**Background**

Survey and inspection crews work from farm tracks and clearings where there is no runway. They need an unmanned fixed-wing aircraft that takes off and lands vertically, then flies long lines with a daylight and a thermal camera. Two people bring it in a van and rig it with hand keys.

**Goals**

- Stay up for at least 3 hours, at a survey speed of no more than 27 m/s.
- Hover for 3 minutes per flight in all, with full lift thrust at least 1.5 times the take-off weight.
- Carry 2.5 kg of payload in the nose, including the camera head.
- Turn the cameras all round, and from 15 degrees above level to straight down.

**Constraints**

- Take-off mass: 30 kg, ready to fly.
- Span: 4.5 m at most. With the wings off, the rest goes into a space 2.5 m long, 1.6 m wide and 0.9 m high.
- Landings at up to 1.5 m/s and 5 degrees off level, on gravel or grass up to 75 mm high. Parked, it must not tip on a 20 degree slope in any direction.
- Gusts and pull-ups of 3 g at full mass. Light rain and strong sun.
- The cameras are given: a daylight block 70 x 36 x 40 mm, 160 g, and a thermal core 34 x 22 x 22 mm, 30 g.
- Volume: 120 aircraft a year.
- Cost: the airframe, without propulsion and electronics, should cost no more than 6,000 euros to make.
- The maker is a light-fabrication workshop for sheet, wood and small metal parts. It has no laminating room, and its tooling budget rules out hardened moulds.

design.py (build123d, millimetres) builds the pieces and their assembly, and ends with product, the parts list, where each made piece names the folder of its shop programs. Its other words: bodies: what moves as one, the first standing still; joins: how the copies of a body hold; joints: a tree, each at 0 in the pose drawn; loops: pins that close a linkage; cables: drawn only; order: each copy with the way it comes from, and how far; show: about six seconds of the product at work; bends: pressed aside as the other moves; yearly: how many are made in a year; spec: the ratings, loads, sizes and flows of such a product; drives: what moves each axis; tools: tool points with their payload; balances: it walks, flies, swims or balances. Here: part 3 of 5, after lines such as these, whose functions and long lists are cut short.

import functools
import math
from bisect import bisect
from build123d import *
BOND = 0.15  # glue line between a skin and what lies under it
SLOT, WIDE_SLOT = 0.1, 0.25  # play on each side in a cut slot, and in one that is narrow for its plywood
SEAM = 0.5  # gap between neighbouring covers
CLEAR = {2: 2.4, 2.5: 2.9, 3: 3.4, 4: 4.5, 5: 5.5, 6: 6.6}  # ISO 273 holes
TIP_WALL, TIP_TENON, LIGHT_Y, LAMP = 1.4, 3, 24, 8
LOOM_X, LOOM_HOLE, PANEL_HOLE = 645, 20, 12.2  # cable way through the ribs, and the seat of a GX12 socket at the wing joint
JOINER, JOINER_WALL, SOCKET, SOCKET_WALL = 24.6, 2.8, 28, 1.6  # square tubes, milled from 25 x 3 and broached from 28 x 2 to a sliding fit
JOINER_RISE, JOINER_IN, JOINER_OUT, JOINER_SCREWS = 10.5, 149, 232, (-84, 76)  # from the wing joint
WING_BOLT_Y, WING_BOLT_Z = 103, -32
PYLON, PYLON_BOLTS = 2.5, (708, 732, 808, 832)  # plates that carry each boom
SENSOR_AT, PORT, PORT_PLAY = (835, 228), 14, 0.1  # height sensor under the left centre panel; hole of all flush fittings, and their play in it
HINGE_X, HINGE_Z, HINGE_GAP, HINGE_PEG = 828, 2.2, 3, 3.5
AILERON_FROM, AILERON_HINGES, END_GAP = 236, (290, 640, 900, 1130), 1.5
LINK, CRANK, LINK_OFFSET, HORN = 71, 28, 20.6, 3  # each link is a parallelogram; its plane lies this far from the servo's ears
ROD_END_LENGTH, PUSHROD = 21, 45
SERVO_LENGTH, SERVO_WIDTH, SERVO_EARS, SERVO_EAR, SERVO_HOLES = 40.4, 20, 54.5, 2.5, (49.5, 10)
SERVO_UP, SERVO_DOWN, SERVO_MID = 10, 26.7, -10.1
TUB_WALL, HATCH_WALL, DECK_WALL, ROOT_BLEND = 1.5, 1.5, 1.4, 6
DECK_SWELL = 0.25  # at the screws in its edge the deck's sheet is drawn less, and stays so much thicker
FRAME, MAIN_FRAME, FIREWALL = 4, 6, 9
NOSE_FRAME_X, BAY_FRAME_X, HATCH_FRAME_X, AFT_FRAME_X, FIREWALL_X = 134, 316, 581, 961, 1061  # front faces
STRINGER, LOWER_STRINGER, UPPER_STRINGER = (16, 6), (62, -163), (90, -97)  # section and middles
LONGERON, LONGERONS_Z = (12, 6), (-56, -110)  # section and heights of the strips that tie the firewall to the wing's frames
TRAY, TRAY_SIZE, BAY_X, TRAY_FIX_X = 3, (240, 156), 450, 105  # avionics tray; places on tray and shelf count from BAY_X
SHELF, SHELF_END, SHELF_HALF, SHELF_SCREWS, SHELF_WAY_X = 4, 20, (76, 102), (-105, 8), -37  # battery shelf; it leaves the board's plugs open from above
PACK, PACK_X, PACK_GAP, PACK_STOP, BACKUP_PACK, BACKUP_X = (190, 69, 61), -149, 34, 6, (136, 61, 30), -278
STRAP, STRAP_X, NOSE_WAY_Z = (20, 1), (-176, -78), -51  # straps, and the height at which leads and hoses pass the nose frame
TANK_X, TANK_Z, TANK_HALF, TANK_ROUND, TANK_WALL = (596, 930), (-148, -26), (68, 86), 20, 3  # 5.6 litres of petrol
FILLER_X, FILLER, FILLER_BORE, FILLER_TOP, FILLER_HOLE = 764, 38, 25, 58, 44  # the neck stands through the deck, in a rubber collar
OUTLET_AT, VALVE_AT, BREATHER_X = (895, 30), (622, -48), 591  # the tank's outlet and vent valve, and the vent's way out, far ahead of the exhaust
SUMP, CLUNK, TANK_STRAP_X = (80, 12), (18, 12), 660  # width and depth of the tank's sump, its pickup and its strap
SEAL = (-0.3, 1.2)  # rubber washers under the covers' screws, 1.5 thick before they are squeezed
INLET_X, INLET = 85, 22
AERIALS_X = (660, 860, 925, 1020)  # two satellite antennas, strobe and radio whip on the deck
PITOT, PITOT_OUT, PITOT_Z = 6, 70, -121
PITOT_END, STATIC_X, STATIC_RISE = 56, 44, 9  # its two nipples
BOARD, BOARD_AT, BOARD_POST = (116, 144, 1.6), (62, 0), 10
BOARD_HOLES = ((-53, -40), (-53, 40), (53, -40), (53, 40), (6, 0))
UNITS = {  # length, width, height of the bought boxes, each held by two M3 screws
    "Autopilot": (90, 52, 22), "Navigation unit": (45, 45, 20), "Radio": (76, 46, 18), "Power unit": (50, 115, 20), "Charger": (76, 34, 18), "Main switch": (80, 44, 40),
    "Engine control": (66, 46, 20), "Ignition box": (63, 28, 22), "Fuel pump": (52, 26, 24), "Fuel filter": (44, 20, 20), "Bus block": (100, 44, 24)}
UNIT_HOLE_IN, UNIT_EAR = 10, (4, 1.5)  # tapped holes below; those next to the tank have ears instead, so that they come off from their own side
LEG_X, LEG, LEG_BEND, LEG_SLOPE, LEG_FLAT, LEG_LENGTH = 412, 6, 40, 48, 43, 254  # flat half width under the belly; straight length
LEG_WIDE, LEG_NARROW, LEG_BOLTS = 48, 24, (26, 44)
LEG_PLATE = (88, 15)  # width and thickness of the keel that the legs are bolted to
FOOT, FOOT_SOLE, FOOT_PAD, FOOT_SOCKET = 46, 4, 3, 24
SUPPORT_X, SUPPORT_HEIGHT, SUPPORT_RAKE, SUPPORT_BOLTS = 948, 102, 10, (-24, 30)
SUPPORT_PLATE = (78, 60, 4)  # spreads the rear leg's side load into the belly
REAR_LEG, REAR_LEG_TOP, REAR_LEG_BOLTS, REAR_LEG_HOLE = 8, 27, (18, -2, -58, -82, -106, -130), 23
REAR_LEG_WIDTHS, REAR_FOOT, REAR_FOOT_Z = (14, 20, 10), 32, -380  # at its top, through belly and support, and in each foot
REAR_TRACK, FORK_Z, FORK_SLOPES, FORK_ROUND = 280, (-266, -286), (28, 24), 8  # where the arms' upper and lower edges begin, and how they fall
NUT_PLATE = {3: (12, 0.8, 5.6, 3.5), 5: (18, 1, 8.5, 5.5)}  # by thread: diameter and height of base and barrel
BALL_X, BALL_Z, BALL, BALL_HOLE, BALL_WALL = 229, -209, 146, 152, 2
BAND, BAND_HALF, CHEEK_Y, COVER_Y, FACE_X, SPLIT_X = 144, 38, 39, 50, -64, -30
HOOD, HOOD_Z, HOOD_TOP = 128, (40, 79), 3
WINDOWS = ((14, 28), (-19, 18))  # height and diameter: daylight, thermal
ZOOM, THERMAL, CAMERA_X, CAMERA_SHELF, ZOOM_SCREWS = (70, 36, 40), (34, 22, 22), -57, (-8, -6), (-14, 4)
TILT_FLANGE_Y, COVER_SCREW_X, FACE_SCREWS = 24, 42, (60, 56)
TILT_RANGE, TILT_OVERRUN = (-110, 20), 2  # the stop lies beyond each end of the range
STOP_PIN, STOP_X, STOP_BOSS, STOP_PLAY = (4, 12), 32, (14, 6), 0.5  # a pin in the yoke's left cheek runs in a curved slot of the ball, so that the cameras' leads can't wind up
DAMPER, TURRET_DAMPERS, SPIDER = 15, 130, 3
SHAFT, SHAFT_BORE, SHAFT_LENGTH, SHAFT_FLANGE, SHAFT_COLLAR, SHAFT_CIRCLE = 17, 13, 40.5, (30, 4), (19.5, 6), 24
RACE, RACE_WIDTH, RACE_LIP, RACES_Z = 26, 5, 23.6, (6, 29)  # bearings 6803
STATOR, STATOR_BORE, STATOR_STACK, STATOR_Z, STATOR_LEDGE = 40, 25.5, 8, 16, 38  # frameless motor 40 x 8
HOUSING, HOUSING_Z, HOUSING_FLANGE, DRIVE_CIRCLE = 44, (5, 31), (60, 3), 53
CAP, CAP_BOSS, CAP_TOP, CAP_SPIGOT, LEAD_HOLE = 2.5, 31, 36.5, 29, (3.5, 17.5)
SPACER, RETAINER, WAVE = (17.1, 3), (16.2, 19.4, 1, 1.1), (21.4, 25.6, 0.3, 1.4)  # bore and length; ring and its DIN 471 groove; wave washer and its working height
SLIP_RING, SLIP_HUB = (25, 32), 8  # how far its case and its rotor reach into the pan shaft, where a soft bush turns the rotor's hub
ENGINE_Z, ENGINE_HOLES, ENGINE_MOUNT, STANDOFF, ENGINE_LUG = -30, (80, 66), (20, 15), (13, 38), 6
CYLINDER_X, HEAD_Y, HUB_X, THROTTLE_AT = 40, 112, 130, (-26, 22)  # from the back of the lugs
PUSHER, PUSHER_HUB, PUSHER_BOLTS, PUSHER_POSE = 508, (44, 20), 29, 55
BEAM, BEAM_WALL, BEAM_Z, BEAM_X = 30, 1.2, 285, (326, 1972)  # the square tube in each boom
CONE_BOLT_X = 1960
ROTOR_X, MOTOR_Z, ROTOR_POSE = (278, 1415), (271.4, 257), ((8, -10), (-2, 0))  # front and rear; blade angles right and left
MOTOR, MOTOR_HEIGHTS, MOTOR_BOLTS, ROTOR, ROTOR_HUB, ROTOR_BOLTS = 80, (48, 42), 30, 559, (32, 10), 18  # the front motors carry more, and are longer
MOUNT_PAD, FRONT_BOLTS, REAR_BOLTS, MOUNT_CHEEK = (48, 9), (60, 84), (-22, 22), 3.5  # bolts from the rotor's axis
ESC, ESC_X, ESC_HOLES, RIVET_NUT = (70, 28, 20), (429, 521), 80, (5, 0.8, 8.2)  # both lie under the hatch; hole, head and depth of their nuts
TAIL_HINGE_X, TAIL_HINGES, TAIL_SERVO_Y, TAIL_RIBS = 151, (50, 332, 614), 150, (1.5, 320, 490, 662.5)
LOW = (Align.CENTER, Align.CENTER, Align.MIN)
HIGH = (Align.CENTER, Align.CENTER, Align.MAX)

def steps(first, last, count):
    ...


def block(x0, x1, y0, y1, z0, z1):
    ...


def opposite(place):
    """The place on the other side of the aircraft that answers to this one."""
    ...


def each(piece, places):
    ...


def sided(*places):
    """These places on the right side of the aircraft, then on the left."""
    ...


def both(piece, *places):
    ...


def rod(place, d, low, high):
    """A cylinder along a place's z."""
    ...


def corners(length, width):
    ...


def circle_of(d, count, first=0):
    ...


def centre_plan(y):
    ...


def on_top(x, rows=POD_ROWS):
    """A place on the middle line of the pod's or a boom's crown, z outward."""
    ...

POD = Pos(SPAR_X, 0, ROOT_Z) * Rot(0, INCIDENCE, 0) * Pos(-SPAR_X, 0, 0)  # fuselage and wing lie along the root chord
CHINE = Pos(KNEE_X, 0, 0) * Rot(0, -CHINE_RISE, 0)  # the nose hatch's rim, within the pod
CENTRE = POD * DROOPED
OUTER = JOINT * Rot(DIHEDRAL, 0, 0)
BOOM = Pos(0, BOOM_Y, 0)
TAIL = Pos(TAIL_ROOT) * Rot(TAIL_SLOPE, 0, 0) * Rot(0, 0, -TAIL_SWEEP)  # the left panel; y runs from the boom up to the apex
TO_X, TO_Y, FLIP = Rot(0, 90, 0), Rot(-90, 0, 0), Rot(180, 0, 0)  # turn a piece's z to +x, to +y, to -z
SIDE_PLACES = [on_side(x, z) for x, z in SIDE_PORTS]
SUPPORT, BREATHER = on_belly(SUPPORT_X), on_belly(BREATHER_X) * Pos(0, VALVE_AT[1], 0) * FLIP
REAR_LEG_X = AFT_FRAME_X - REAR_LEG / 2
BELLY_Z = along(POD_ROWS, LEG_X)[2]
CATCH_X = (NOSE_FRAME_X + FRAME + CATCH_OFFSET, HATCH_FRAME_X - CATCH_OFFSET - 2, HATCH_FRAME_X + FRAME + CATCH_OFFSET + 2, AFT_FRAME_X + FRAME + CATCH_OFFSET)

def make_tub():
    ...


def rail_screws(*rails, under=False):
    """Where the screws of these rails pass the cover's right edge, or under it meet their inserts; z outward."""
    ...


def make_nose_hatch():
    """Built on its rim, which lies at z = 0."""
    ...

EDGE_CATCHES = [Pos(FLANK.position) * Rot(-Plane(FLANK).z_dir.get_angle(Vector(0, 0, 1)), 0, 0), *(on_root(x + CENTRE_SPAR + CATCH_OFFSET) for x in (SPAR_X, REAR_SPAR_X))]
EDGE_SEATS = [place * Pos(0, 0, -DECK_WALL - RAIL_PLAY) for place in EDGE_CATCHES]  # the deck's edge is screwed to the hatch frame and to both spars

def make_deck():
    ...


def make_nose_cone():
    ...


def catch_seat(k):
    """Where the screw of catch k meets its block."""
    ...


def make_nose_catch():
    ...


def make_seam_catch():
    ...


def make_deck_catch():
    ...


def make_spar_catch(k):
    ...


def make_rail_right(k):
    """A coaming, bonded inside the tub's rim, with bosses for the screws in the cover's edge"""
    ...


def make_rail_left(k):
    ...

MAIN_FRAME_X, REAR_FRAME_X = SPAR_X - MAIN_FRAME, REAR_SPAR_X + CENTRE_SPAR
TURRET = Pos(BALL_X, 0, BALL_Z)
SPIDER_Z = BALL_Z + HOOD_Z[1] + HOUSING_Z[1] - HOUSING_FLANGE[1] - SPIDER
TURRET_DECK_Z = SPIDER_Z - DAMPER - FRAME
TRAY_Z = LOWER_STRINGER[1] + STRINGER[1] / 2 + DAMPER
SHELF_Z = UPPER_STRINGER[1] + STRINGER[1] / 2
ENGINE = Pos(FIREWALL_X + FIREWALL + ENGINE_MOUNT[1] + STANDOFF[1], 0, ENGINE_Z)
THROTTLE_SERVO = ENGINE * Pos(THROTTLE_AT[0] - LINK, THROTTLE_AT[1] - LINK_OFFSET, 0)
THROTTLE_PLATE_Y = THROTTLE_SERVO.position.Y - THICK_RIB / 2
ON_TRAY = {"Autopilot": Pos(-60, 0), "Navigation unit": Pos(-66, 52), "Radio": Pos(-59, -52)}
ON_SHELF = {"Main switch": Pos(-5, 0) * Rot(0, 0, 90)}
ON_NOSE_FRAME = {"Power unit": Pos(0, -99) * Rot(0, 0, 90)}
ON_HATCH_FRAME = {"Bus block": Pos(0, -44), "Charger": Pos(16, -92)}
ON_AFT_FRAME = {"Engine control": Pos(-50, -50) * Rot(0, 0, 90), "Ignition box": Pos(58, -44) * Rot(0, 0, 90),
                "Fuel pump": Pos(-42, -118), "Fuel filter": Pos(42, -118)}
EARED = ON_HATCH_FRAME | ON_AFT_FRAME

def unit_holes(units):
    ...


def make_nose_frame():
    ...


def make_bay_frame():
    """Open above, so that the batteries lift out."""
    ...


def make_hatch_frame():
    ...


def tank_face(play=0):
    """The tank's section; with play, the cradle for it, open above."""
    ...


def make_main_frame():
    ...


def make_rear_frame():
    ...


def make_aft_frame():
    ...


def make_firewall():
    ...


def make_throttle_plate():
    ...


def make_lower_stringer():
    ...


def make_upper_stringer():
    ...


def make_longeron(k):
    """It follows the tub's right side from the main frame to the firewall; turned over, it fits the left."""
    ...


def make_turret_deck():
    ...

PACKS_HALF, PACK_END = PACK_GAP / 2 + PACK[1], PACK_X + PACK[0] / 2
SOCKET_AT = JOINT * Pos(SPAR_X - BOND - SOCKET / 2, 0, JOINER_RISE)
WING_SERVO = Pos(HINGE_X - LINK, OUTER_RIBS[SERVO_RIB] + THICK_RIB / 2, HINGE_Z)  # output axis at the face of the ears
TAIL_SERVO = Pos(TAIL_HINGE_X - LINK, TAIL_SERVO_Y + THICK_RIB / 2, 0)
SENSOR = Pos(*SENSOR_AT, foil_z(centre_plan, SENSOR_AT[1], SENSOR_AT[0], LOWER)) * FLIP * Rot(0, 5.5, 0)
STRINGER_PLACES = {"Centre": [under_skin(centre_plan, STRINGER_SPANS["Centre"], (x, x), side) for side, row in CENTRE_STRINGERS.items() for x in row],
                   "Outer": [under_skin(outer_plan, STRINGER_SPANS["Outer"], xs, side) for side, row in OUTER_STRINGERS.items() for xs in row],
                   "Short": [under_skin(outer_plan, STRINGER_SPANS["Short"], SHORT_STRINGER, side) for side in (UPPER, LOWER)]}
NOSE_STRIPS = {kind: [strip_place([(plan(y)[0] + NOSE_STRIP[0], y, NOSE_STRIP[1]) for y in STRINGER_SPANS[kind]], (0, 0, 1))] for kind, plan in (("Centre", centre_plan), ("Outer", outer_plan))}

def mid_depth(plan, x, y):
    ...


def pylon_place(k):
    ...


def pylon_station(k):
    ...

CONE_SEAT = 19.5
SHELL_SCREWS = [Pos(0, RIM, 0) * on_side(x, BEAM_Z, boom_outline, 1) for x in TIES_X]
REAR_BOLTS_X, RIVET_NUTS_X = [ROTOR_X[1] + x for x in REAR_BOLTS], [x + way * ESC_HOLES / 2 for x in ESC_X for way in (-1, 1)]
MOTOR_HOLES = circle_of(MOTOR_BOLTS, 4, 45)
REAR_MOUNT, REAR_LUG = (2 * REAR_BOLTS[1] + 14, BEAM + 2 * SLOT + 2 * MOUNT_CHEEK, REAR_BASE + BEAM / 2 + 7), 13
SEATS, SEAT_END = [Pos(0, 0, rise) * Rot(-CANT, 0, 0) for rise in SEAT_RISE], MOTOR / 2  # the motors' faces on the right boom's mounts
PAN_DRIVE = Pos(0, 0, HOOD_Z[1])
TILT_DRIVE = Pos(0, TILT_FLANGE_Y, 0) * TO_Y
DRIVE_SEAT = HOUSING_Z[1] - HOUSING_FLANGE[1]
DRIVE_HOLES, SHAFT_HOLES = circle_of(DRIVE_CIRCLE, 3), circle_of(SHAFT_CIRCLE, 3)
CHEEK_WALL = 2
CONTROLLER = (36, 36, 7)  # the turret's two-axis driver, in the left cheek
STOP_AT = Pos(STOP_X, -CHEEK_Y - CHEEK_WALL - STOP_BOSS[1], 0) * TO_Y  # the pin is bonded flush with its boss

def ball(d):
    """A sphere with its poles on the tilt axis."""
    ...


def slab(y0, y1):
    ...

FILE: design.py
def make_yoke():
    inner = CHEEK_Y + CHEEK_WALL
    hood, hood_room = rod(Pos(), HOOD, *HOOD_Z), rod(Pos(), HOOD - 2 * BALL_WALL, HOOD_Z[0] + BALL_WALL, HOOD_Z[1] - HOOD_TOP)
    with BuildPart() as yoke:
        add(ball(BALL) & slab(CHEEK_Y, COVER_Y))
        add(ball(BALL) & slab(-COVER_Y, -CHEEK_Y))
        add(hood & slab(-COVER_Y, COVER_Y))
        add(rod(Pos(), HOOD - 2 * BALL_WALL, 0, HOOD_Z[1] - HOOD_TOP) & slab(-CHEEK_Y, CHEEK_Y), mode=Mode.SUBTRACT)
        for way in (1, -1):
            add(ball(BALL - 2 * BALL_WALL) & slab(*sorted((way * inner, way * 60))), mode=Mode.SUBTRACT)
            add(hood_room & slab(*sorted((way * inner, way * (COVER_Y - BALL_WALL)))), mode=Mode.SUBTRACT)
            add([rod(Pos(x, 0, 0) * TO_Y, 8, *sorted((way * inner, way * COVER_Y))) for x in (-COVER_SCREW_X, COVER_SCREW_X)])
        add(rod(TILT_DRIVE, HOUSING_FLANGE[0] + 2, inner - TILT_FLANGE_Y, DRIVE_SEAT))
        add(rod(STOP_AT, STOP_BOSS[0], 0, STOP_BOSS[1]))
        add([rod(TILT_DRIVE, HOUSING + 0.4, 0, 40), *(rod(TILT_DRIVE * Pos(x, y, DRIVE_SEAT), d, -depth, 0) for x, y in DRIVE_HOLES for d, depth in ((4, 4), (CLEAR[3], 7)))], mode=Mode.SUBTRACT)
        add([rod(Pos(x, 0, 0) * TO_Y, 2.3, -60, 60) for x in (-COVER_SCREW_X, COVER_SCREW_X)], mode=Mode.SUBTRACT)
        add([rod(PAN_DRIVE, SHAFT_BORE, -5, 1), *(rod(PAN_DRIVE * Pos(x, y), CLEAR[2.5], -5, 1) for x, y in SHAFT_HOLES)], mode=Mode.SUBTRACT)
        add(rod(Pos(0, 0, HOOD_Z[1] - 14) * TO_Y, 10, -inner - 1, inner + 1), mode=Mode.SUBTRACT)  # for the leads
        add(rod(TO_Y, SHAFT_FLANGE[0] + 2, -inner - 1, 0), mode=Mode.SUBTRACT)  # lets a driver reach the tilt flange
        with Locations(STOP_AT * FLIP):
            CounterSinkHole(STOP_PIN[0] / 2 + 0.05, STOP_PIN[0] / 2 + 0.5, STOP_PIN[1], 90)
    return yoke.part


COVER_SEAT = COVER_Y + 2.5


def make_cheek():
    bosses = [rod(Pos(x, 0, 0) * TO_Y, 10, COVER_Y, 80) for x in (-COVER_SCREW_X, COVER_SCREW_X)]
    with BuildPart() as cheek:
        add(ball(BALL) & slab(COVER_Y, 100))
        add(ball(BALL - 2 * BALL_WALL).cut(*bosses), mode=Mode.SUBTRACT)
        add([rod(Pos(x, 0, 0) * TO_Y, d, low, 80) for x in (-COVER_SCREW_X, COVER_SCREW_X) for d, low in ((3.1, 0), (6.5, COVER_SEAT))], mode=Mode.SUBTRACT)
    return cheek.part


def ball_shell(x0, x1):
    """A part of the tilting band, with the blocks for the four screws that close it."""
    blocks = [Pos(0, y, z) * block(FACE_X, SPLIT_X + 10, -6, 6, -5, 5) for y, z in corners(*FACE_SCREWS)]
    room = (ball(BAND - 2 * BALL_WALL) & block(FACE_X + 3, 100, BALL_WALL - BAND_HALF, BAND_HALF - BALL_WALL, -100, 100)).cut(*blocks)
    return (ball(BAND) & block(x0, x1, -BAND_HALF, BAND_HALF, -100, 100)) - room


def make_ball_back():
    with BuildPart() as shell:
        add(ball_shell(SPLIT_X, 100))
        add(rod(TILT_DRIVE, HOUSING + 6, -HOOD_TOP, BAND_HALF - TILT_FLANGE_Y))
        add([rod(TILT_DRIVE, HOUSING + 2, 0, 30), rod(TILT_DRIVE, SHAFT_BORE, -5, 1), *(rod(TILT_DRIVE * Pos(x, y), CLEAR[2.5], -5, 1) for x, y in SHAFT_HOLES)], mode=Mode.SUBTRACT)
        add(rod(TO_Y, SHAFT_FLANGE[0] + 2, -50, 0), mode=Mode.SUBTRACT)
        add([rod(Pos(SPLIT_X, y, z) * TO_X, 2.3, 0, 11) for y, z in corners(*FACE_SCREWS)], mode=Mode.SUBTRACT)
        with BuildSketch(Plane.XZ.offset(BAND_HALF)):  # for the stop pin
            with BuildLine(mode=Mode.PRIVATE):
                track = CenterArc((0, 0), STOP_X, TILT_RANGE[0] - TILT_OVERRUN, TILT_RANGE[1] - TILT_RANGE[0] + 2 * TILT_OVERRUN)
            SlotArc(track, STOP_PIN[0] + 2 * STOP_PLAY)
        extrude(amount=-BALL_WALL, mode=Mode.SUBTRACT)
    return shell.part


FACE_SEAT = SPLIT_X - 2.5


def make_ball_face():
    with BuildPart() as face:
        add(ball_shell(FACE_X, SPLIT_X))
        add(block(FACE_X + 1, CAMERA_X + ZOOM[0], -ZOOM[1] / 2, ZOOM[1] / 2, *CAMERA_SHELF))
        for z, d in WINDOWS:
            add([rod(Pos(FACE_X, 0, z) * TO_X, d + 0.2, -1, 2), rod(Pos(FACE_X, 0, z) * TO_X, d - 3, 0, 3)], mode=Mode.SUBTRACT)
        add([rod(Pos(0, y, z) * TO_X, d, -80, last) for y, z in corners(*FACE_SCREWS) for d, last in ((3.1, 0), (6.5, FACE_SEAT))], mode=Mode.SUBTRACT)
        add([rod(Pos(x, 0, 0), CLEAR[2.5], -20, 0) for x in ZOOM_SCREWS], mode=Mode.SUBTRACT)
    return face.part


def make_spider():
    """The plate that carries the pan drive on four dampers"""
    with BuildPart() as spider:
        with BuildSketch():
            Circle(HOUSING_FLANGE[0] / 2 + 6)
            for angle in (45, -45):
                SlotCenterToCenter(TURRET_DAMPERS * math.sqrt(2), DAMPER + 1, rotation=angle)
            Circle(HOUSING / 2 + 0.2, mode=Mode.SUBTRACT)
            with GridLocations(TURRET_DAMPERS, TURRET_DAMPERS, 2, 2):
                Circle(CLEAR[4] / 2, mode=Mode.SUBTRACT)
            with Locations(*DRIVE_HOLES):
                Circle(1.5, mode=Mode.SUBTRACT)
        extrude(amount=SPIDER)
    return spider.part


# The drive of each turret axis, as outlines of radius and height
BREAK = 0.3  # lead-in chamfers
SHAFT_RADIUS, SEAT_RADIUS = (SHAFT - 0.02) / 2, (RACE + 0.02) / 2  # the lower bearing and the rotor are bonded; the upper bearing slides, so that the cap comes off
RACE_TOP = RACES_Z[1] + RACE_WIDTH
SHAFT_OUTLINE = ((SHAFT_BORE / 2, 0), (SHAFT_FLANGE[0] / 2, 0), (SHAFT_FLANGE[0] / 2, SHAFT_FLANGE[1]), (SHAFT_COLLAR[0] / 2, SHAFT_FLANGE[1]), (SHAFT_COLLAR[0] / 2, SHAFT_COLLAR[1]),
                 (SHAFT_RADIUS, SHAFT_COLLAR[1]), (SHAFT_RADIUS, SHAFT_LENGTH - BREAK), (SHAFT_RADIUS - BREAK, SHAFT_LENGTH), (SHAFT_BORE / 2, SHAFT_LENGTH))
HOUSING_BORE = ((STATOR / 2 + 0.02 + BREAK, HOUSING_Z[1]), (STATOR / 2 + 0.02, HOUSING_Z[1] - BREAK), (STATOR / 2 + 0.02, STATOR_Z), (STATOR_LEDGE / 2, STATOR_Z),
                (STATOR_LEDGE / 2, RACES_Z[0] + RACE_WIDTH), (SEAT_RADIUS + BREAK, RACES_Z[0] + RACE_WIDTH), (SEAT_RADIUS, RACES_Z[0] + RACE_WIDTH - BREAK), (SEAT_RADIUS, RACES_Z[0]),
                (RACE_LIP / 2, RACES_Z[0]), (RACE_LIP / 2, HOUSING_Z[0]))
HOUSING_SIDE = ((HOUSING / 2 - BREAK, HOUSING_Z[0]), (HOUSING / 2, HOUSING_Z[0] + BREAK), (HOUSING / 2, DRIVE_SEAT), (HOUSING_FLANGE[0] / 2, DRIVE_SEAT), (HOUSING_FLANGE[0] / 2, HOUSING_Z[1]))
CAP_BORE = ((SEAT_RADIUS + BREAK, CAP_SPIGOT), (SEAT_RADIUS, CAP_SPIGOT + BREAK), (SEAT_RADIUS, RACE_TOP + WAVE[3]), (RACE_LIP / 2, RACE_TOP + WAVE[3]), (RACE_LIP / 2, CAP_TOP))
CAP_BACK = ((CAP_BOSS / 2, CAP_TOP), (CAP_BOSS / 2, HOUSING_Z[1] + CAP), (HOUSING_FLANGE[0] / 2, HOUSING_Z[1] + CAP))
CAP_SIDE = ((STATOR / 2 - BREAK, CAP_SPIGOT), (STATOR / 2, CAP_SPIGOT + BREAK), (STATOR / 2, HOUSING_Z[1]), (HOUSING_FLANGE[0] / 2, HOUSING_Z[1]))


def turned(outline, holes=()):
    """A round piece from its outline, with holes (x, y, diameter, from, to) along its axis."""
    with BuildPart() as piece:
        with BuildSketch(Plane.XZ):
            Polygon(*outline, align=None)
        revolve(axis=Axis.Z)
        for x, y, *size in holes:
            add(rod(Pos(x, y), *size), mode=Mode.SUBTRACT)
    return piece.part


def make_drive_shaft():
    """The turret hangs on the ring in its groove, and through the spacers on the lower bearing."""
    with BuildPart() as shaft:
        add(turned(SHAFT_OUTLINE, [(x, y, 2.5, 0, SHAFT_FLANGE[1]) for x, y in SHAFT_HOLES]))
        add(tube(RETAINER[0], SHAFT + 1, RACE_TOP, RACE_TOP + RETAINER[3]), mode=Mode.SUBTRACT)
    return shaft.part


def make_drive_spacer():
    """Between the rotor and each bearing's inner ring."""
    return tube(SPACER[0], SHAFT_COLLAR[0], 0, SPACER[1])


def make_drive_housing():
    return turned(HOUSING_BORE + HOUSING_SIDE, [(x, y, CLEAR[3], DRIVE_SEAT, HOUSING_Z[1]) for x, y in DRIVE_HOLES])


def make_drive_cap():
    return turned(CAP_BORE + CAP_BACK + CAP_SIDE[::-1], [*((x, y, CLEAR[3], 0, CAP_TOP) for x, y in DRIVE_HOLES), (-LEAD_HOLE[1], 0, LEAD_HOLE[0], 0, CAP_TOP)])


# Standard parts. Machine screws and studs that have no lock nut are set with thread locker
HEADS = {"ISO4762": {2.5: (4.5, 2.5, 2), 3: (5.5, 3, 2.5), 4: (7, 4, 3), 5: (8.5, 5, 4), 6: (10, 6, 5)}, "ISO7380": {2.5: (4.7, 1.4, 1.5), 3: (5.7, 1.65, 2), 4: (7.6, 2.2, 2.5), 5: (9.5, 2.75, 3)}}
NUTS = {"ISO10511": {4: (7, 3.2, 5), 5: (8, 4.7, 6.2), 6: (10, 5.2, 7)}, "ISO4032": {3: (5.5, 2.4, 2.4), 4: (7, 3.2, 3.2)}}
WASHERS = {3: (3.2, 7, 0.5), 4: (4.3, 12, 1), 5: (5.3, 15, 1), 6: (6.4, 18, 1.6)}  # from M4 on they bear on plywood, and are large ones


@functools.cache
def standard(name):
    """A screw, nut, washer, insert, pin or threaded rod by its name."""
    kind, size = name.split()
    d, length = [*map(float, size.lstrip("M").split("x")), 0][:2]
    with BuildPart() as part:
        if kind in HEADS:
            head, height, key = HEADS[kind][d]
            add(turned([(0, -length), (0.38 * d, -length), (d / 2, 0.12 * d - length), (d / 2, 0), (head / 2, 0), *(
                [(head / 2, 0.9 * height), (0.45 * head, height)] if kind == "ISO4762" else [(head / 2, 0.15 * height), (0.455 * head, 0.4 * height), (0.22 * head, height)]), (0, height)]))
            with BuildSketch(Plane.XY.offset(height)):
                RegularPolygon(key / 2, 6, major_radius=False)
            extrude(amount=-0.55 * height, mode=Mode.SUBTRACT)
        elif kind == "TAPPING":
            add(turned([(0, -length), (0.1 * d, -length), (d / 2, 0.8 * d - length), (d / 2, 0), (0.95 * d, 0), (0.95 * d, 0.48 * d), (0.62 * d, 0.83 * d), (0, 0.83 * d)]))
            add([block(-a, a, -b, b, 0.4 * d, d) for a, b in ((0.5 * d, 0.1 * d), (0.1 * d, 0.5 * d))], mode=Mode.SUBTRACT)
        elif kind in NUTS:
            flats, hexagon, height = NUTS[kind][d]
            with BuildSketch():
                RegularPolygon(flats / 2, 6, major_radius=False)
            extrude(amount=hexagon)
            Cylinder(0.45 * flats, height, align=LOW)
            Hole(d / 2)
        elif kind == "ISO4017":
            with BuildSketch():
                RegularPolygon(NUTS["ISO10511"][d][0] / 2, 6, major_radius=False)
            extrude(amount=round(0.65 * d))
            Cylinder(d / 2, length, align=HIGH)
        elif kind in ("ISO7089", "ISO7093"):
            add(tube(*WASHERS[d][:2], 0, WASHERS[d][2]))
        elif kind == "INSERT":
            add(tube(d, d + 1, -length, 0))
        elif kind == "ISO2338":
            Cylinder(d / 2, length, align=LOW)
            chamfer(part.edges().filter_by(GeomType.CIRCLE), 0.1 * d)
        else:
            Cylinder(d / 2, length, align=HIGH)
    return part.part


def tube(bore, d, low, high):
    return turned([(bore / 2, low), (d / 2, low), (d / 2, high), (bore / 2, high)])


def make_servo():
    """The ears' underside lies at z = 0 and the output on z."""
    with BuildPart() as case:
        with Locations((SERVO_MID, 0, -SERVO_DOWN)):
            Box(SERVO_LENGTH, SERVO_WIDTH, SERVO_UP + SERVO_DOWN, align=LOW)
        fillet(case.edges().filter_by(Axis.Z), 1)
        with BuildSketch(Pos(SERVO_MID, 0)):
            RectangleRounded(SERVO_EARS, SERVO_WIDTH, 1.6)
            with GridLocations(*SERVO_HOLES, 2, 2):
                Circle(2.2, mode=Mode.SUBTRACT)
        extrude(amount=SERVO_EAR)
        add([rod(Pos(), 13, SERVO_UP, SERVO_UP + 1.6), rod(Pos(-8, 0), 10, SERVO_UP, SERVO_UP + 1.6)])
        add(rod(Pos(), 6, SERVO_UP - 4, 20), mode=Mode.SUBTRACT)
    return case.part


def lever(low, top):
    """An arm along x, a crank's length, with an M3 boss for a rod end."""
    with BuildPart() as arm:
        add(rod(Pos(), 10, low, top - 1))
        with BuildSketch(Plane.XY.offset(top - 4)):
            SlotCenterPoint((CRANK / 2, 0), (CRANK, 0), 7)
        extrude(amount=3)
        add(rod(Pos(CRANK, 0), 5, top - 1, top))
        add(rod(Pos(CRANK, 0), 3, top - 5, top), mode=Mode.SUBTRACT)
    return arm.part


def make_servo_arm():
    with BuildPart() as output:
        add(lever(SERVO_UP + 2.1, LINK_OFFSET - 3))
        add([rod(Pos(), 5.9, SERVO_UP - 3.95, SERVO_UP + 3), rod(Pos(), 5.4, LINK_OFFSET - 5, LINK_OFFSET - 2.5)])
    return output.part


def make_rod_end():
    """Female M3: its bore runs along y and its shank along -z."""
    with BuildPart() as eye:
        Cylinder(6, 4.5, rotation=(90, 0, 0))
        add(rod(Pos(), 6.5, -ROD_END_LENGTH, -5))
        with BuildSketch(Plane.XY.offset(-ROD_END_LENGTH)):
            RegularPolygon(3.5, 6, major_radius=False)
        extrude(amount=3)
        add(rod(Pos(), 3, -ROD_END_LENGTH, -11), mode=Mode.SUBTRACT)
        Sphere(4, mode=Mode.SUBTRACT)
    return eye.part


def make_rod_end_ball():
    with BuildPart() as piece:
        Sphere(3.97)
        Box(10, 6, 10, mode=Mode.INTERSECT)
        Cylinder(1.5, 6, rotation=(90, 0, 0), mode=Mode.SUBTRACT)
    return piece.part


def make_hinge_fork():
    """The fixed half of a peg hinge: its pin lies on y and its peg along -x."""
    with BuildPart() as fork:
        add([rod(TO_X, HINGE_PEG, -16, -1), rod(TO_Y, 4.2, -2.4, 2.4)])
        add(rod(TO_Y, 4.5, -0.9, 0.9) + block(-0.5, 3, -0.9, 0.9, -3, 3), mode=Mode.SUBTRACT)
        add(rod(TO_Y, 1.5, -1, 1))
    return fork.part


def make_hinge_eye():
    with BuildPart() as eye:
        add([rod(TO_Y, 4.2, -0.85, 0.85), block(0, 3, -0.85, 0.85, -1, 1), rod(TO_X, HINGE_PEG, 2.3, 12)])
        add(rod(TO_Y, 1.6, -1, 1), mode=Mode.SUBTRACT)
    return eye.part


def make_motor_base(k):
    """The stator of a front (0) or rear (1) lift motor: its foot lies at z = 0."""
    radius, top = MOTOR / 2, MOTOR_HEIGHTS[k] - 9
    return turned([(0, 0), (radius - 8, 0), (radius - 1, 6), (radius - 1, 8), (radius - 4, 8), (radius - 4, top), (4.03, top), (4.03, 3), (0, 3)], [(x, y, 4, 0, 8) for x, y in MOTOR_HOLES])


def make_motor_bell(k):
    radius, top = MOTOR / 2, MOTOR_HEIGHTS[k]
    return turned([(0, 3.05), (4, 3.05), (4, top - 8), (radius - 3.5, top - 8), (radius - 3.5, 8.6), (radius, 8.6), (radius, top - 6), (radius - 3, top - 3), (15, top - 2), (15, top), (3, top),
                   (3, top + 8), (0, top + 8)], [*((x, y, 3, top - 7, top) for x, y in circle_of(ROTOR_BOLTS, 2, 90)), *((x, y, 9, top - 8, top) for x, y in circle_of(45, 8))])


def propeller(diameter, pitch, hub, chord, hand, holes):
    """Two twisted blades along x on a hub that stands on z = 0; hand 1 draws air from +z when it turns anticlockwise."""
    sections = []
    for share, width, thick in ((0.035, 0.42, 0.3), (0.14, 0.62, 0.18), (0.3, 1, 0.1), (0.5, 0.95, 0.085), (0.72, 0.72, 0.08), (0.9, 0.45, 0.08), (1, 0.16, 0.12)):
        radius = share * diameter / 2
        twist = min(math.degrees(math.atan(pitch / (2 * math.pi * radius))), 160 * share - 5)
        sections.append(Pos(radius, 0, hub[1] / 2) * Rot(hand * twist, 0, 0) * Wire.make_ellipse(width * chord / 2, width * chord * thick / 2, Plane.YZ))
    blade = Solid.make_loft(sections)
    with BuildPart() as screw:
        Cylinder(hub[0] / 2, hub[1], align=LOW)
        add([blade, Rot(0, 0, 180) * blade])
        add([rod(Pos(x, y), d, -1, hub[1] + 1) for x, y, d in holes], mode=Mode.SUBTRACT)
    return screw.part


ROTOR_HOLES = [(0, 0, 6.05), *((x, y, 3.2) for x, y in circle_of(ROTOR_BOLTS, 2, 90))]
PUSHER_HOLES = [(0, 0, 10.05), *((x, y, 4.2) for x, y in circle_of(PUSHER_BOLTS, 4, 45))]
ROTOR_PLATE, PUSHER_PLATE = 2.5, 4


def make_rotor(hand):
    return propeller(ROTOR, 188, ROTOR_HUB, 48, hand, ROTOR_HOLES)


def make_pusher():
    return propeller(PUSHER, 305, PUSHER_HUB, 48, -1, PUSHER_HOLES)


def clamp_plate(d, thickness, holes):
    with BuildPart() as plate:
        Cylinder(d / 2, thickness, align=LOW)
        for x, y, bore in holes:
            with Locations((x, y)):
                Hole(round(bore + 0.2, 1) / 2)
    return plate.part


def make_rotor_plate():
    return clamp_plate(ROTOR_HUB[0] - 2, ROTOR_PLATE, ROTOR_HOLES)


def make_pusher_plate():
    return clamp_plate(PUSHER_HUB[0] - 2, PUSHER_PLATE, PUSHER_HOLES)


def make_speed_controller():
    length, width, height = ESC
    with BuildPart() as unit:
        Box(length, width, height, align=LOW)
        with Locations((0, 0, height - 4)):
            with GridLocations(0, 4.5, 1, 5):
                Box(length, 2.5, 4, align=LOW, mode=Mode.SUBTRACT)
        with BuildSketch():
            SlotCenterToCenter(ESC_HOLES, 9)
            with GridLocations(ESC_HOLES, 0, 2, 1):
                Circle(CLEAR[3] / 2, mode=Mode.SUBTRACT)
        extrude(amount=2)
    return unit.part


CRANKCASE, BARREL_X, GENERATOR_X = 58, 9, (84, 112)  # diameter; the cylinders' stagger; the generator's bell
THROTTLE = Pos(THROTTLE_AT[0], THROTTLE_AT[1] - LINK_OFFSET, 0) * TO_Y  # the throttle's shaft, placed like a servo's
MUFFLER_AT, MUFFLER = (CYLINDER_X - 8, -58), (38, 140)


def make_engine():
    """The back of its lugs lies at x = 0, the crankshaft on x."""
    with BuildPart() as engine:
        add([rod(TO_X, CRANKCASE, 0, 72), rod(TO_X, 40, 72, GENERATOR_X[0]), rod(TO_X, 52, GENERATOR_X[0] - 4, GENERATOR_X[1] - 6), rod(TO_X, 28, -40, 0)])
        with BuildSketch(Plane.YZ):
            for way in (1, -1):
                SlotCenterToCenter(math.hypot(*ENGINE_HOLES), 15, rotation=way * math.degrees(math.atan2(*ENGINE_HOLES[::-1])))
            with GridLocations(*ENGINE_HOLES, 2, 2):
                Circle(CLEAR[6] / 2, mode=Mode.SUBTRACT)
        extrude(amount=ENGINE_LUG)
        for way in (1, -1):
            barrel = Pos(CYLINDER_X + way * BARREL_X / 2, 0, 0) * Rot(-way * 90, 0, 0)
            add([rod(barrel, 42, 0, HEAD_Y - 14), barrel * block(-24, 24, -24, 24, 20, 36), barrel * block(-12, 12, min(0, way * 30), max(0, way * 30), 52, 76)])
            for height in steps(50, HEAD_Y - 17, 9):  # fins
                with BuildSketch(Plane(barrel * Pos(0, 0, height))):
                    RectangleRounded(*[min(68, 6 + height)] * 2, 14)
                extrude(amount=2)
            add([barrel * block(-30, 30, z - 1, z + 1, HEAD_Y - 16, HEAD_Y - abs(z) / 4) for z in (-26, -19, -12, 12, 19, 26)])
            add(rod(barrel, 14, HEAD_Y - 16, HEAD_Y - 4))
        add([rod(TO_X, 20, -41, -8), rod(TO_X, 12.06, 60, 120), rod(THROTTLE, 5.06, -30, 30)], mode=Mode.SUBTRACT)
    return engine.part


PLUG_CAPS = [Pos(CYLINDER_X + way * BARREL_X / 2, way * (HEAD_Y - 4), 0) * Rot(-way * 90, 0, 0) for way in (1, -1)]


def make_plug_cap():
    with BuildPart() as cap:
        Cylinder(8, 16, align=LOW)
        fillet(cap.edges().group_by(Axis.Z)[-1], 3)
        add(rod(Pos(0, 0, 9) * TO_X, 10, -26, 0))
    return cap.part


def make_crankshaft():
    """What shows of it: the generator's bell and the propeller's hub, along z."""
    front, back = GENERATOR_X
    return turned([(0, 60.05), (6, 60.05), (6, back - 5), (27, back - 5), (27, front), (31, front), (31, back - 3), (28, back), (14, back), (14, HUB_X - 11), (PUSHER_HUB[0] / 2 - 1, HUB_X - 9),
                   (PUSHER_HUB[0] / 2 - 1, HUB_X), (5, HUB_X), (5, HUB_X + 26), (0, HUB_X + 26)], [(x, y, 4, HUB_X - 9, HUB_X) for x, y, _ in PUSHER_HOLES[1:]])


def make_throttle():
    with BuildPart() as throttle:
        add(lever(13, LINK_OFFSET - 3))
        add(rod(Pos(), 5, -17, 14))
    return throttle.part


def make_muffler():
    x, z = MUFFLER_AT
    with BuildPart() as muffler:
        add(rod(Pos(x, 0, z) * TO_Y, MUFFLER[0], -MUFFLER[1] / 2, MUFFLER[1] / 2))
        fillet(muffler.edges().filter_by(GeomType.CIRCLE), 8)
        for way in (1, -1):
            add(rod(Pos(x + 4, way * 58, 0), 16, z, -34))
        add(rod(Pos(x, -40, z) * TO_X, 16, 0, 60))
        add(rod(Pos(x, -40, z) * TO_X, 14, 10, 60), mode=Mode.SUBTRACT)
    return muffler.part


def make_unit(name):
    """A box with a chamfered top and a socket at each end, standing on z = 0."""
    length, width, height = UNITS[name]
    with BuildPart() as unit:
        Box(length, width, height, align=LOW)
        fillet(unit.edges().filter_by(Axis.Z), 3)
        chamfer(unit.edges().group_by(Axis.Z)[-1], 1.5)
        add([block(way * length / 2 - 3, way * length / 2 + 3, -0.28 * width, 0.28 * width, 0.25 * height, 0.75 * height) for way in (-1, 1)], mode=Mode.SUBTRACT)
        if name in EARED:
            with BuildSketch():
                SlotCenterToCenter(width + 2 * UNIT_EAR[0], 8, rotation=90)
            extrude(amount=UNIT_EAR[1])
        add([rod(hole, CLEAR[3] if name in EARED else 3, 0, 7) for hole in unit_holes({name: Pos()})], mode=Mode.SUBTRACT)
    return unit.part


def make_pack(size):
    with BuildPart() as pack:
        Box(*size, align=LOW)
        fillet(pack.edges().filter_by(Axis.X), 3)
    return pack.part


def band(inside, width):
    """A strap along x round a face."""
    with BuildPart() as strap:
        with BuildSketch(Plane.YZ):
            add(offset(inside, STRAP[1], mode=Mode.PRIVATE))
            add(inside, mode=Mode.SUBTRACT)
        extrude(amount=width / 2, both=True)
    return strap.part


OVER_PACKS = ((PACKS_HALF + 0.3, PACK[2] - 1.9), (PACKS_HALF - 1.5, PACK[2]))


def make_battery_strap(*side):
    """Round these corners and their mirror images; the shelf's top is at z = 0."""
    return band(Face(Wire.make_polygon([*side, *[(-y, z) for y, z in side[::-1]]])), STRAP[0])


def make_tank_strap():
    """Round the tank and the lower stringers."""
    half, low = LOWER_STRINGER[0] + STRINGER[0] / 2, LOWER_STRINGER[1] - STRINGER[1] / 2
    edges = [*tank_face().edges(), Edge.make_line((-half, low), (half, low))]
    return band(Face(Wire.make_convex_hull(edges, 0.01)), STRAP[0])


def make_damper(d, height, thread, stud):
    """A rubber mount with a stud below z = 0, and above a tapped hole, or a second stud if it is an engine's."""
    with BuildPart() as damper:
        add(turned([(0, -stud), (thread / 2, -stud), (thread / 2, 0), (d / 2, 0), (d / 2, 1.5), (d / 2 - 1, height / 2), (d / 2, height - 1.5), (d / 2, height), (0, height)]))
        add(rod(Pos(), thread, height - 6, height) if d == DAMPER else rod(Pos(), thread, height, height + stud), mode=Mode.SUBTRACT if d == DAMPER else Mode.ADD)
    return damper.part


POST_THREAD = 8


def make_post(height):
    """A hexagon standoff, tapped M3 from both ends."""
    with BuildPart() as post:
        with BuildSketch():
            RegularPolygon(2.75, 6, major_radius=False)
        extrude(amount=height)
        add([rod(Pos(), 3, 0, POST_THREAD), rod(Pos(), 3, height - POST_THREAD, height)], mode=Mode.SUBTRACT)
    return post.part

def make_rivet_nut():
    """Its head lies on z = 0. It is drawn without the collar that setting folds behind the wall"""
    hole, head, depth = RIVET_NUT
    return turned([(1.5, -depth), (hole / 2 - 0.05, -depth), (hole / 2 - 0.05, 0), (4, 0), (4, head), (1.85, head), (1.85, -4.5), (1.5, -4.5)])


def make_wing_socket():
    """GX12: its flange lies behind the panel, at z = 0."""
    return turned([(0, -10), (3.2, -10), (3.2, -6.5), (6, -6.5), (6, -2), (7.5, -2), (7.5, 0), (6, 0), (6, 9.5), (4.8, 9.5), (4.8, 1), (0, 1)])


def make_socket_nut():
    with BuildPart() as nut:
        with BuildSketch():
            RegularPolygon(7, 6, major_radius=False)
            Circle(6, mode=Mode.SUBTRACT)
        extrude(amount=2)
    return nut.part


def make_wing_plug():
    """GX12, screwed home in a socket whose flange lies at z = 0."""
    return turned([(0, 1.05), (4.65, 1.05), (4.65, 9.5), (6, 9.5), (6, 4.6), (7.5, 4.6), (7.5, 13), (6.5, 13), (6.5, 24), (4.5, 27), (4.5, 35), (0, 35)])


def make_plug(size):
    """A plug, pushed home in its socket."""
    with BuildPart() as plug:
        Box(*size, align=LOW)
        chamfer(plug.edges().filter_by(Axis.X), 0.5)
    return plug.part


def make_thermal_pad():
    """It leads a speed controller's heat into the beam; it is drawn as squeezed."""
    with BuildPart() as pad:
        Box(ESC[0] - 2, ESC[1] - 2, RIVET_NUT[1], align=HIGH)
    return pad.part


def make_fitting(head, height, body=PORT - PORT_PLAY, depth=10):
    """Anything that is bonded into a round hole: its head stands on z = 0."""
    return turned([(0, -depth), (body / 2, -depth), (body / 2, 0), (head / 2, 0), (head / 2, 0.4 * height), (0.42 * head, 0.8 * height), (0.25 * head, height), (0, height)])


def make_tip_light():
    return turned([(0, -14), (LAMP / 2, -14), (LAMP / 2, 4), (LAMP / 4, 7), (0, 7.5)])


def make_foot_pad(d):
    return turned([(0, -FOOT_PAD), (0.42 * d, -FOOT_PAD), (d / 2, 0), (0, 0)])


def make_grommet(hole=LOOM_HOLE, plate=PYLON, lip=1.35):
    side = [(hole / 2 - 1.2, plate / 2 + lip), (hole / 2 + 2, plate / 2 + lip), (hole / 2 + 2, plate / 2), (hole / 2, plate / 2)]
    return turned(side + [(r, -z) for r, z in side[::-1]])


def make_whip():
    return turned([(0, -10), *(((PORT - PORT_PLAY) / 2, z) for z in (-10, 0)), (10, 0), (10, 3), (5, 8), (4, 30), (2.5, 32), (2, 75), (0, 76)])


def make_pitot():
    """Total pressure passes along its bore; four static holes lead to a gallery round the bore, and to the side nipple."""
    end, static = PITOT_OUT + PITOT_END, Pos(0, 0, PITOT_OUT + STATIC_X) * Rot(0, -90, 0)
    with BuildPart() as pitot:
        add(turned([(0.8, 0), (1.6, 0), (PITOT / 2, 5), (PITOT / 2, end - 7), (1.3, end - 7), (1.3, end), (0.8, end)]))
        add(rod(static, 2.6, 2.3, STATIC_RISE))
        add([tube(3, 4.2, 29, PITOT_OUT + STATIC_X + 1), rod(static, 1.4, 1.8, STATIC_RISE)], mode=Mode.SUBTRACT)
        add([rod(Pos(0, 0, 30) * Rot(0, 0, angle) * TO_X, 0.8, 1.8, PITOT) for angle in range(45, 360, 90)], mode=Mode.SUBTRACT)
    return pitot.part


def make_nut_plate(d):
    base, sheet, barrel, height = NUT_PLATE[d]
    return turned([(d / 2, 0), (base / 2, 0), (base / 2, sheet), (barrel / 2, sheet), (barrel / 2, height), (d / 2, height)])


def make_hose_fitting():
    """A rubber bush whose bead snaps behind the tank's wall, with a nipple each way."""
    return turned([(0.75, -12), (1.3, -12), (1.3, -6), (3.5, -6), (5, -TANK_WALL - 0.6), (4.4, -TANK_WALL - 0.3), (4.4, 0), (6, 0), (6, 3), (1.3, 3), (1.3, 9), (0.75, 9)])


VALVE_OUTLET = Pos(-14, 0, 9) * TO_X


def make_vent_valve():
    """It snaps into the tank like the hose fitting; its float shuts when fuel reaches it or the tank is upside down."""
    with BuildPart() as valve:
        add(turned([(0, -8), (3.5, -8), (3.5, -6), (5, -TANK_WALL - 0.6), (4.4, -TANK_WALL - 0.3), (4.4, 0), (7, 0), (7, 12), (6, 13), (0, 13)]))
        add(rod(VALVE_OUTLET, 2.6, 0, 10))
        add([rod(Pos(), 4, -8, 11), rod(VALVE_OUTLET, 1.5, 0, 14)], mode=Mode.SUBTRACT)
    return valve.part


def make_filler_collar():
    """A rubber grommet in the deck, whose outside is at z = 0; it grips the tank's neck, so that what is spilt runs off outside."""
    neck, hole, under = FILLER / 2 - 0.3, FILLER_HOLE / 2, -DECK_WALL - 0.2
    return turned([(neck + 1.5, under - 2), (hole + 3, under - 2), (hole + 3, under), (hole, under), (hole, -0.5), (hole + 3, -0.5), (hole + 3, 0.5), (neck, 2.5), (neck, under)])


def make_filler_cap():
    """A hollow rubber plug, 1 larger than the filler's bore, with a bead behind it; the deck lifts off over it."""
    neck, lid = FILLER_BORE / 2 + 0.5, FILLER / 2 - 0.5
    return turned([(0, 1), (neck - 3, 1), (neck - 3, -9), (neck - 1, -9), (neck + 0.7, -TANK_WALL - 0.6), (neck, -TANK_WALL - 0.3), (neck, 0), (lid, 0), (lid, 2), (lid - 3, 4), (0, 4)])


def make_clunk():
    d, height = CLUNK
    return turned([(0, 0), (d / 2, 0), (d / 2, height), (1.3, height), (1.3, height + 6), (0, height + 6)])


def make_stator():
    ends, windings = 3.6, (STATOR_BORE / 2 + 1.3, STATOR / 2 - 1.5)
    side = [(STATOR_BORE / 2, 0), (windings[0], 0), (windings[0], -ends), (windings[1], -ends), (windings[1], 0), (STATOR / 2, 0)]
    return turned(side + [(r, STATOR_STACK - z) for r, z in side[::-1]])


def make_bearing_ring(k):
    seat, track = ((SHAFT / 2, 9.95), (RACE / 2, 10))[k]
    side = [(seat, 0), (track, 0), (track, 1.6), (track + 0.9, RACE_WIDTH / 2)]
    return turned(side + [(r, RACE_WIDTH - z) for r, z in side[-2::-1]])


def make_retaining_ring():
    """Its two turns are drawn as one"""
    bore, d, thickness, _ = RETAINER
    with BuildPart() as ring:
        add(tube(bore, d, 0, thickness))
        add(block(0, d, -1, 1, 0, thickness), mode=Mode.SUBTRACT)
    return ring.part


def make_wave_washer():
    """Three waves, drawn at their working height; free, it is 3.2 high."""
    bore, d, thickness, height = WAVE
    wave, turns = (height - thickness) / 2, [math.radians(angle) for angle in range(0, 360, 10)]
    rims = [Edge.make_spline([(size / 2 * math.cos(a), size / 2 * math.sin(a), wave + wave * math.cos(3 * a)) for a in turns], periodic=True) for size in (bore, d)]
    with BuildPart() as washer:
        extrude(Face.make_surface_from_curves(*rims), amount=thickness, dir=(0, 0, 1))
    return washer.part


def make_slip_ring():
    """A capsule whose flange stands on z = 0."""
    return turned([(2.55, -SLIP_RING[0]), (6.2, -SLIP_RING[0]), (6.2, 0), (15, 0), (15, 2), (3, 2), (3, 4), (0, 4), (0, -4), (2.55, -4)])


def make_slip_ring_rotor():
    case, end = SLIP_RING
    return turned([(0, -end), (SLIP_HUB / 2, -end), (SLIP_HUB / 2, -case - 1), (2.5, -case - 1), (2.5, -4.05), (0, -4.05)])


def make_camera(size, lens, holes=()):
    """A camera that looks to -x, its front at x = 0 and its underside at z = 0."""
    length, width, height = size
    with BuildPart() as camera:
        Box(length, width, height, align=(Align.MIN, Align.CENTER, Align.MIN))
        add(rod(Pos(0, 0, height / 2) * TO_X, lens, -3.5, 0))
        for x in holes:
            add(rod(Pos(x - CAMERA_X, 0), 2.5, 0, 6), mode=Mode.SUBTRACT)
    return camera.part


def make_turret_controller():
    with BuildPart() as board:
        Box(*CONTROLLER[:2], 1.6, align=LOW)
        with GridLocations(16, 16, 2, 2):
            Box(10, 12, CONTROLLER[2], align=LOW)
    return board.part


def make_window(k):
    with BuildPart() as window:
        Cylinder(WINDOWS[k][1] / 2, 2, align=LOW)
    return window.part


# Where the pieces stand. Copies on both sides are listed right side first.
def within(frame, *places):
    return [frame * place for place in places]


def spots(points, z=0):
    return [Pos(x, y, z) for x, y in points]


def behind(places, step):
    """Each place, moved or turned in its own frame."""
    return [place * step for place in places]


def at_servos(*places):
    """These places at each servo in turn: ailerons, ruddervators, throttle."""
    return [*sided(*within(OUTER * WING_SERVO, *places)), *sided(*within(TAIL * TAIL_SERVO, *places)), *within(POD * THROTTLE_SERVO, *places)]


SPANWISE, ACROSS = Rot(0, 0, 90), Plane.YZ.location
LEFT_OUTER, LEFT_BOOM, RIGHT_TAIL = opposite(OUTER), opposite(BOOM), opposite(TAIL)
LEGS = POD * Pos(LEG_X, 0, BELLY_Z)
LEG_HOLES = within(LEGS, *spots(corners(*LEG_BOLTS)))
LEG_TOP = TUB_WALL + BOND + LEG_PLATE[1]
SUPPORT_HOLES = [POD * SUPPORT * Pos(x, 0, 0) for x in SUPPORT_BOLTS]
SUPPORT_TOP = TUB_WALL + BOND + SUPPORT_PLATE[2]
REAR_FOOT_AT = POD * Pos(REAR_LEG_X, REAR_TRACK / 2, REAR_FOOT_Z)
REAR_LEG_HOLES = [POD * Pos(AFT_FRAME_X + FRAME, 0, z) * TO_X for z in REAR_LEG_BOLTS]
CATCH_SEATS, CATCH_TOPS = within(POD, *map(catch_seat, range(4)), *sided(*EDGE_SEATS)), within(POD, *map(on_top, CATCH_X), *sided(*behind(EDGE_CATCHES, Pos(0, 0, DECK_SWELL))))
RAIL_SEATS, RAIL_TOPS = (within(POD, *sided(*rail_screws(0, 1, 2, under=under))) for under in (True, False))
PROUD = Pos(0, 0, SEAM)  # a fitting's head lies on its glue
AERIALS = [*(POD * on_top(x) for x in AERIALS_X[:2]), *(POD * on_top(x) * PROUD for x in AERIALS_X[2:])]  # the antennas lie on the level crown
SWITCHES, SENSOR_PLACE = [POD * place * PROUD for place in SIDE_PLACES], opposite(CENTRE * SENSOR * PROUD)
INLET_PLACE = POD * on_top(INLET_X) * Pos(0, 0, BOND)
TRAY_AT, SHELF_AT = POD * Pos(BAY_X, 0, TRAY_Z), POD * Pos(BAY_X, 0, SHELF_Z)
TRAY_FIXINGS = within(TRAY_AT, *spots(corners(2 * TRAY_FIX_X, 2 * LOWER_STRINGER[0])))
SHELF_TOP = SHELF_AT * Pos(0, 0, SHELF)
BOARD_BASE = TRAY_AT * Pos(*BOARD_AT, TRAY)
BOARD_POSTS = within(BOARD_BASE, *spots(BOARD_HOLES))
BOARD_TOP = BOARD_BASE * Pos(0, 0, BOARD_POST + BOARD[2])
UNIT_AT = {  # each box's place, and the thickness of what it is screwed to
    **{name: (TRAY_AT * Pos(0, 0, TRAY) * place, TRAY) for name, place in ON_TRAY.items()},
    **{name: (SHELF_TOP * place, SHELF) for name, place in ON_SHELF.items()},
    **{name: (POD * Pos(x, 0, 0) * ACROSS * place * FLIP, FRAME) for x, units in ((NOSE_FRAME_X, ON_NOSE_FRAME), (HATCH_FRAME_X, ON_HATCH_FRAME)) for name, place in units.items()},
    **{name: (POD * Pos(AFT_FRAME_X + FRAME, 0, 0) * ACROSS * place, FRAME) for name, place in ON_AFT_FRAME.items()}}
UNIT_BACKS = [place * hole * Pos(0, 0, -plate) * FLIP for name, (place, plate) in UNIT_AT.items() for hole in unit_holes({name: Pos()})]
EARS = 2 * len(EARED)
UNIT_SCREWS, NUT_PLATES = UNIT_BACKS[:-EARS], UNIT_BACKS[-EARS:]
ENGINE_AT = POD * ENGINE
ENGINE_SEATS = within(POD * Pos(FIREWALL_X + FIREWALL, 0, ENGINE_Z) * ACROSS, *spots(corners(*ENGINE_HOLES)))
CRANK_AT = ENGINE_AT * TO_X * Rot(0, 0, PUSHER_POSE)
PUSHER_AT = CRANK_AT * Pos(0, 0, HUB_X)
WING_BOLTS = sided(POD * Pos(MAIN_FRAME_X, WING_BOLT_Y, WING_BOLT_Z) * Rot(0, -90, 0), POD * Pos(REAR_FRAME_X + MAIN_FRAME, WING_BOLT_Y, WING_BOLT_Z) * TO_X)
JOINER_HOLES = sided(*[SOCKET_AT * Pos(0, y, -SOCKET / 2) * FLIP for y in JOINER_SCREWS])
STRINGERS_AT = {kind: sided(*within(CENTRE if kind == "Centre" else OUTER, *places, *NOSE_STRIPS.get(kind, []))) for kind, places in STRINGER_PLACES.items()}
HINGES = sided(*[OUTER * Pos(HINGE_X, y, HINGE_Z) for y in AILERON_HINGES]) + sided(*[TAIL * Pos(TAIL_HINGE_X, y, 0) for y in TAIL_HINGES])
BALLS = (Pos(0, LINK_OFFSET, -CRANK), Pos(LINK, LINK_OFFSET, -CRANK))  # from a servo's ears
ROD_ENDS = at_servos(BALLS[0] * Rot(0, -90, 0), BALLS[1] * TO_X)
MOUNTS = sided(*[BOOM * Pos(x, 0, z) for x, z in zip(ROTOR_X, MOTOR_Z)])  # front right, rear right, front left, rear left
MOTOR_SEATS = sided(*[mount * seat for mount, seat in zip(MOUNTS, SEATS)])
MOTORS = behind(MOTOR_SEATS, FLIP)
BELLS = [place * Rot(0, 0, ROTOR_POSE[k % 2][k // 2]) for k, place in enumerate(MOTORS)]
ROTORS = [place * Pos(0, 0, MOTOR_HEIGHTS[k % 2]) for k, place in enumerate(BELLS)]
BEAM_TOP = BEAM_Z + BEAM / 2
ESCS = sided(*[BOOM * Pos(x, 0, BEAM_TOP + RIVET_NUT[1]) for x in ESC_X])
ESC_EAR_Z = BEAM_TOP + RIVET_NUT[1] + 2
SHELL_WASHERS = sided(*within(BOOM, *SHELL_SCREWS, *map(opposite, SHELL_SCREWS)))  # on each boom: the outer ones, then the inner ones
SHELL_HEADS = sided(*[BOOM * turn * Pos(place.position) * TO_Y * Pos(0, 0, SEAL[1]) for turn in (Pos(), Pos(0, 0, 2 * BEAM_Z) * FLIP) for place in SHELL_SCREWS])
LOOM_WAYS = [pylon_place(k) * Pos(LOOM_X, 0, mid_depth(centre_plan, LOOM_X, pylon_station(k))[2]) * TO_Y for k in (0, 1)]
WING_SOCKET = LOOM_WAYS[1] * Pos(0, 0, -PYLON / 2)
SERVO_EAR_HOLES = within(TO_Y * Pos(SERVO_MID, 0), *spots(corners(*SERVO_HOLES)))
CLUNK_AT = POD * Pos(FILLER_X, 0, TANK_Z[0] - SUMP[1] + TANK_WALL - 0.3)  # its felt gives a little
VENT_VALVE = POD * Pos(*VALVE_AT, TANK_Z[1])


def through_beams(xs):
    return sided(*[BOOM * Pos(x, 0, BEAM_Z) * TO_Y for x in xs])


def cross_bolts(xs, half):
    """Places for the heads of bolts through the beams, and for their nuts."""
    heads = sided(*[BOOM * Pos(x, half, BEAM_Z) * TO_Y for x in xs])
    return heads, behind(heads, Pos(0, 0, -2 * half) * FLIP)


FRONT_CROSS = cross_bolts([ROTOR_X[0] + x for x in FRONT_BOLTS], BEAM / 2)
REAR_CROSS = cross_bolts(REAR_BOLTS_X, REAR_MOUNT[1] / 2)
PYLON_CROSS = cross_bolts(PYLON_BOLTS, BEAM / 2 + SLOT + PYLON)
CONE_CROSS = cross_bolts([CONE_BOLT_X], CONE_SEAT)
EYE = POD * TURRET
DRIVES = within(EYE, PAN_DRIVE, TILT_DRIVE)
TURRET_FIXINGS = within(POD * Pos(BALL_X, 0, SPIDER_Z), *spots(corners(TURRET_DAMPERS, TURRET_DAMPERS)))
READER_TOP = SHAFT_LENGTH + 0.5


def at_drives(*places):
    return [drive * place for drive in DRIVES for place in places]


if __name__ == "__main__":
    assembly = Compound(children=[
        POD * make_tub(),  # Tub-1
        POD * CHINE * make_nose_hatch(),  # Nose hatch-1
        POD * make_deck(),  # Deck-1
        POD * make_nose_cone(),  # Nose cone-1
        POD * Pos(-PITOT_OUT, 0, PITOT_Z) * TO_X * make_pitot(),  # Pitot tube-1
        POD * Pos(NOSE_FRAME_X, 0, 0) * make_nose_frame(),  # Nose frame-1
        POD * Pos(BAY_FRAME_X, 0, 0) * make_bay_frame(),  # Bay frame-1
        POD * Pos(HATCH_FRAME_X, 0, 0) * make_hatch_frame(),  # Hatch frame-1
        POD * Pos(MAIN_FRAME_X, 0, 0) * make_main_frame(),  # Main frame-1
        POD * Pos(REAR_FRAME_X, 0, 0) * make_rear_frame(),  # Rear frame-1
        POD * Pos(AFT_FRAME_X, 0, 0) * make_aft_frame(),  # Aft frame-1
        POD * Pos(FIREWALL_X, 0, 0) * make_firewall(),  # Firewall-1
        *both(make_lower_stringer(), POD * Pos(BAY_X, *LOWER_STRINGER)),  # Lower stringer
        *both(make_upper_stringer(), POD * Pos(BAY_X, *UPPER_STRINGER)),  # Upper stringer
        *each(make_longeron(0), within(POD * Pos(0, 0, LONGERONS_Z[0]), Pos(), FLIP)),  # Upper longeron
        *each(make_longeron(1), within(POD * Pos(0, 0, LONGERONS_Z[1]), Pos(), FLIP)),  # Lower longeron
        POD * make_rail_right(0),  # Front rail right-1
        POD * make_rail_left(0),  # Front rail left-1
        POD * make_rail_right(1),  # Middle rail right-1
        POD * make_rail_left(1),  # Middle rail left-1
        POD * make_rail_right(2),  # Aft rail right-1
        POD * make_rail_left(2),  # Aft rail left-1
        *each(standard("INSERT M3x4"), RAIL_SEATS),  # Rail insert
        *each(tube(3.3, 8, *SEAL), RAIL_TOPS),  # Edge washer
        *each(standard("ISO7380 M3x8"), behind(RAIL_TOPS, Pos(0, 0, SEAL[1]))),  # Edge screw
        POD * Pos(BALL_X, 0, TURRET_DECK_Z) * make_turret_deck(),  # Turret deck-1
        POD * Pos(THROTTLE_SERVO.position.X, THROTTLE_PLATE_Y, ENGINE_Z) * make_throttle_plate(),  # Throttle plate-1
        POD * Pos(catch_seat(0).position) * make_nose_catch(),  # Nose catch-1
        *each(make_seam_catch(), [CATCH_SEATS[1] * Rot(0, 0, 180), CATCH_SEATS[2], *CATCH_SEATS[4::3]]),  # Seam catch
        POD * Pos(catch_seat(3).position) * make_deck_catch(),  # Deck catch-1
        *both(make_spar_catch(0), POD * Pos(EDGE_SEATS[1].position)),  # Spar catch A
        *both(make_spar_catch(1), POD * Pos(EDGE_SEATS[2].position)),  # Spar catch B
        *each(standard("INSERT M4x6"), CATCH_SEATS),  # Catch insert
        *each(tube(4.1, 10, *SEAL), CATCH_TOPS),  # Cover washer
        *each(standard("ISO7380 M4x10"), behind(CATCH_TOPS, Pos(0, 0, SEAL[1]))),  # Cover screw
        SWITCHES[0] * make_fitting(22, 5),  # Arming plug-1
        SWITCHES[1] * make_fitting(20, 4),  # Ignition switch-1
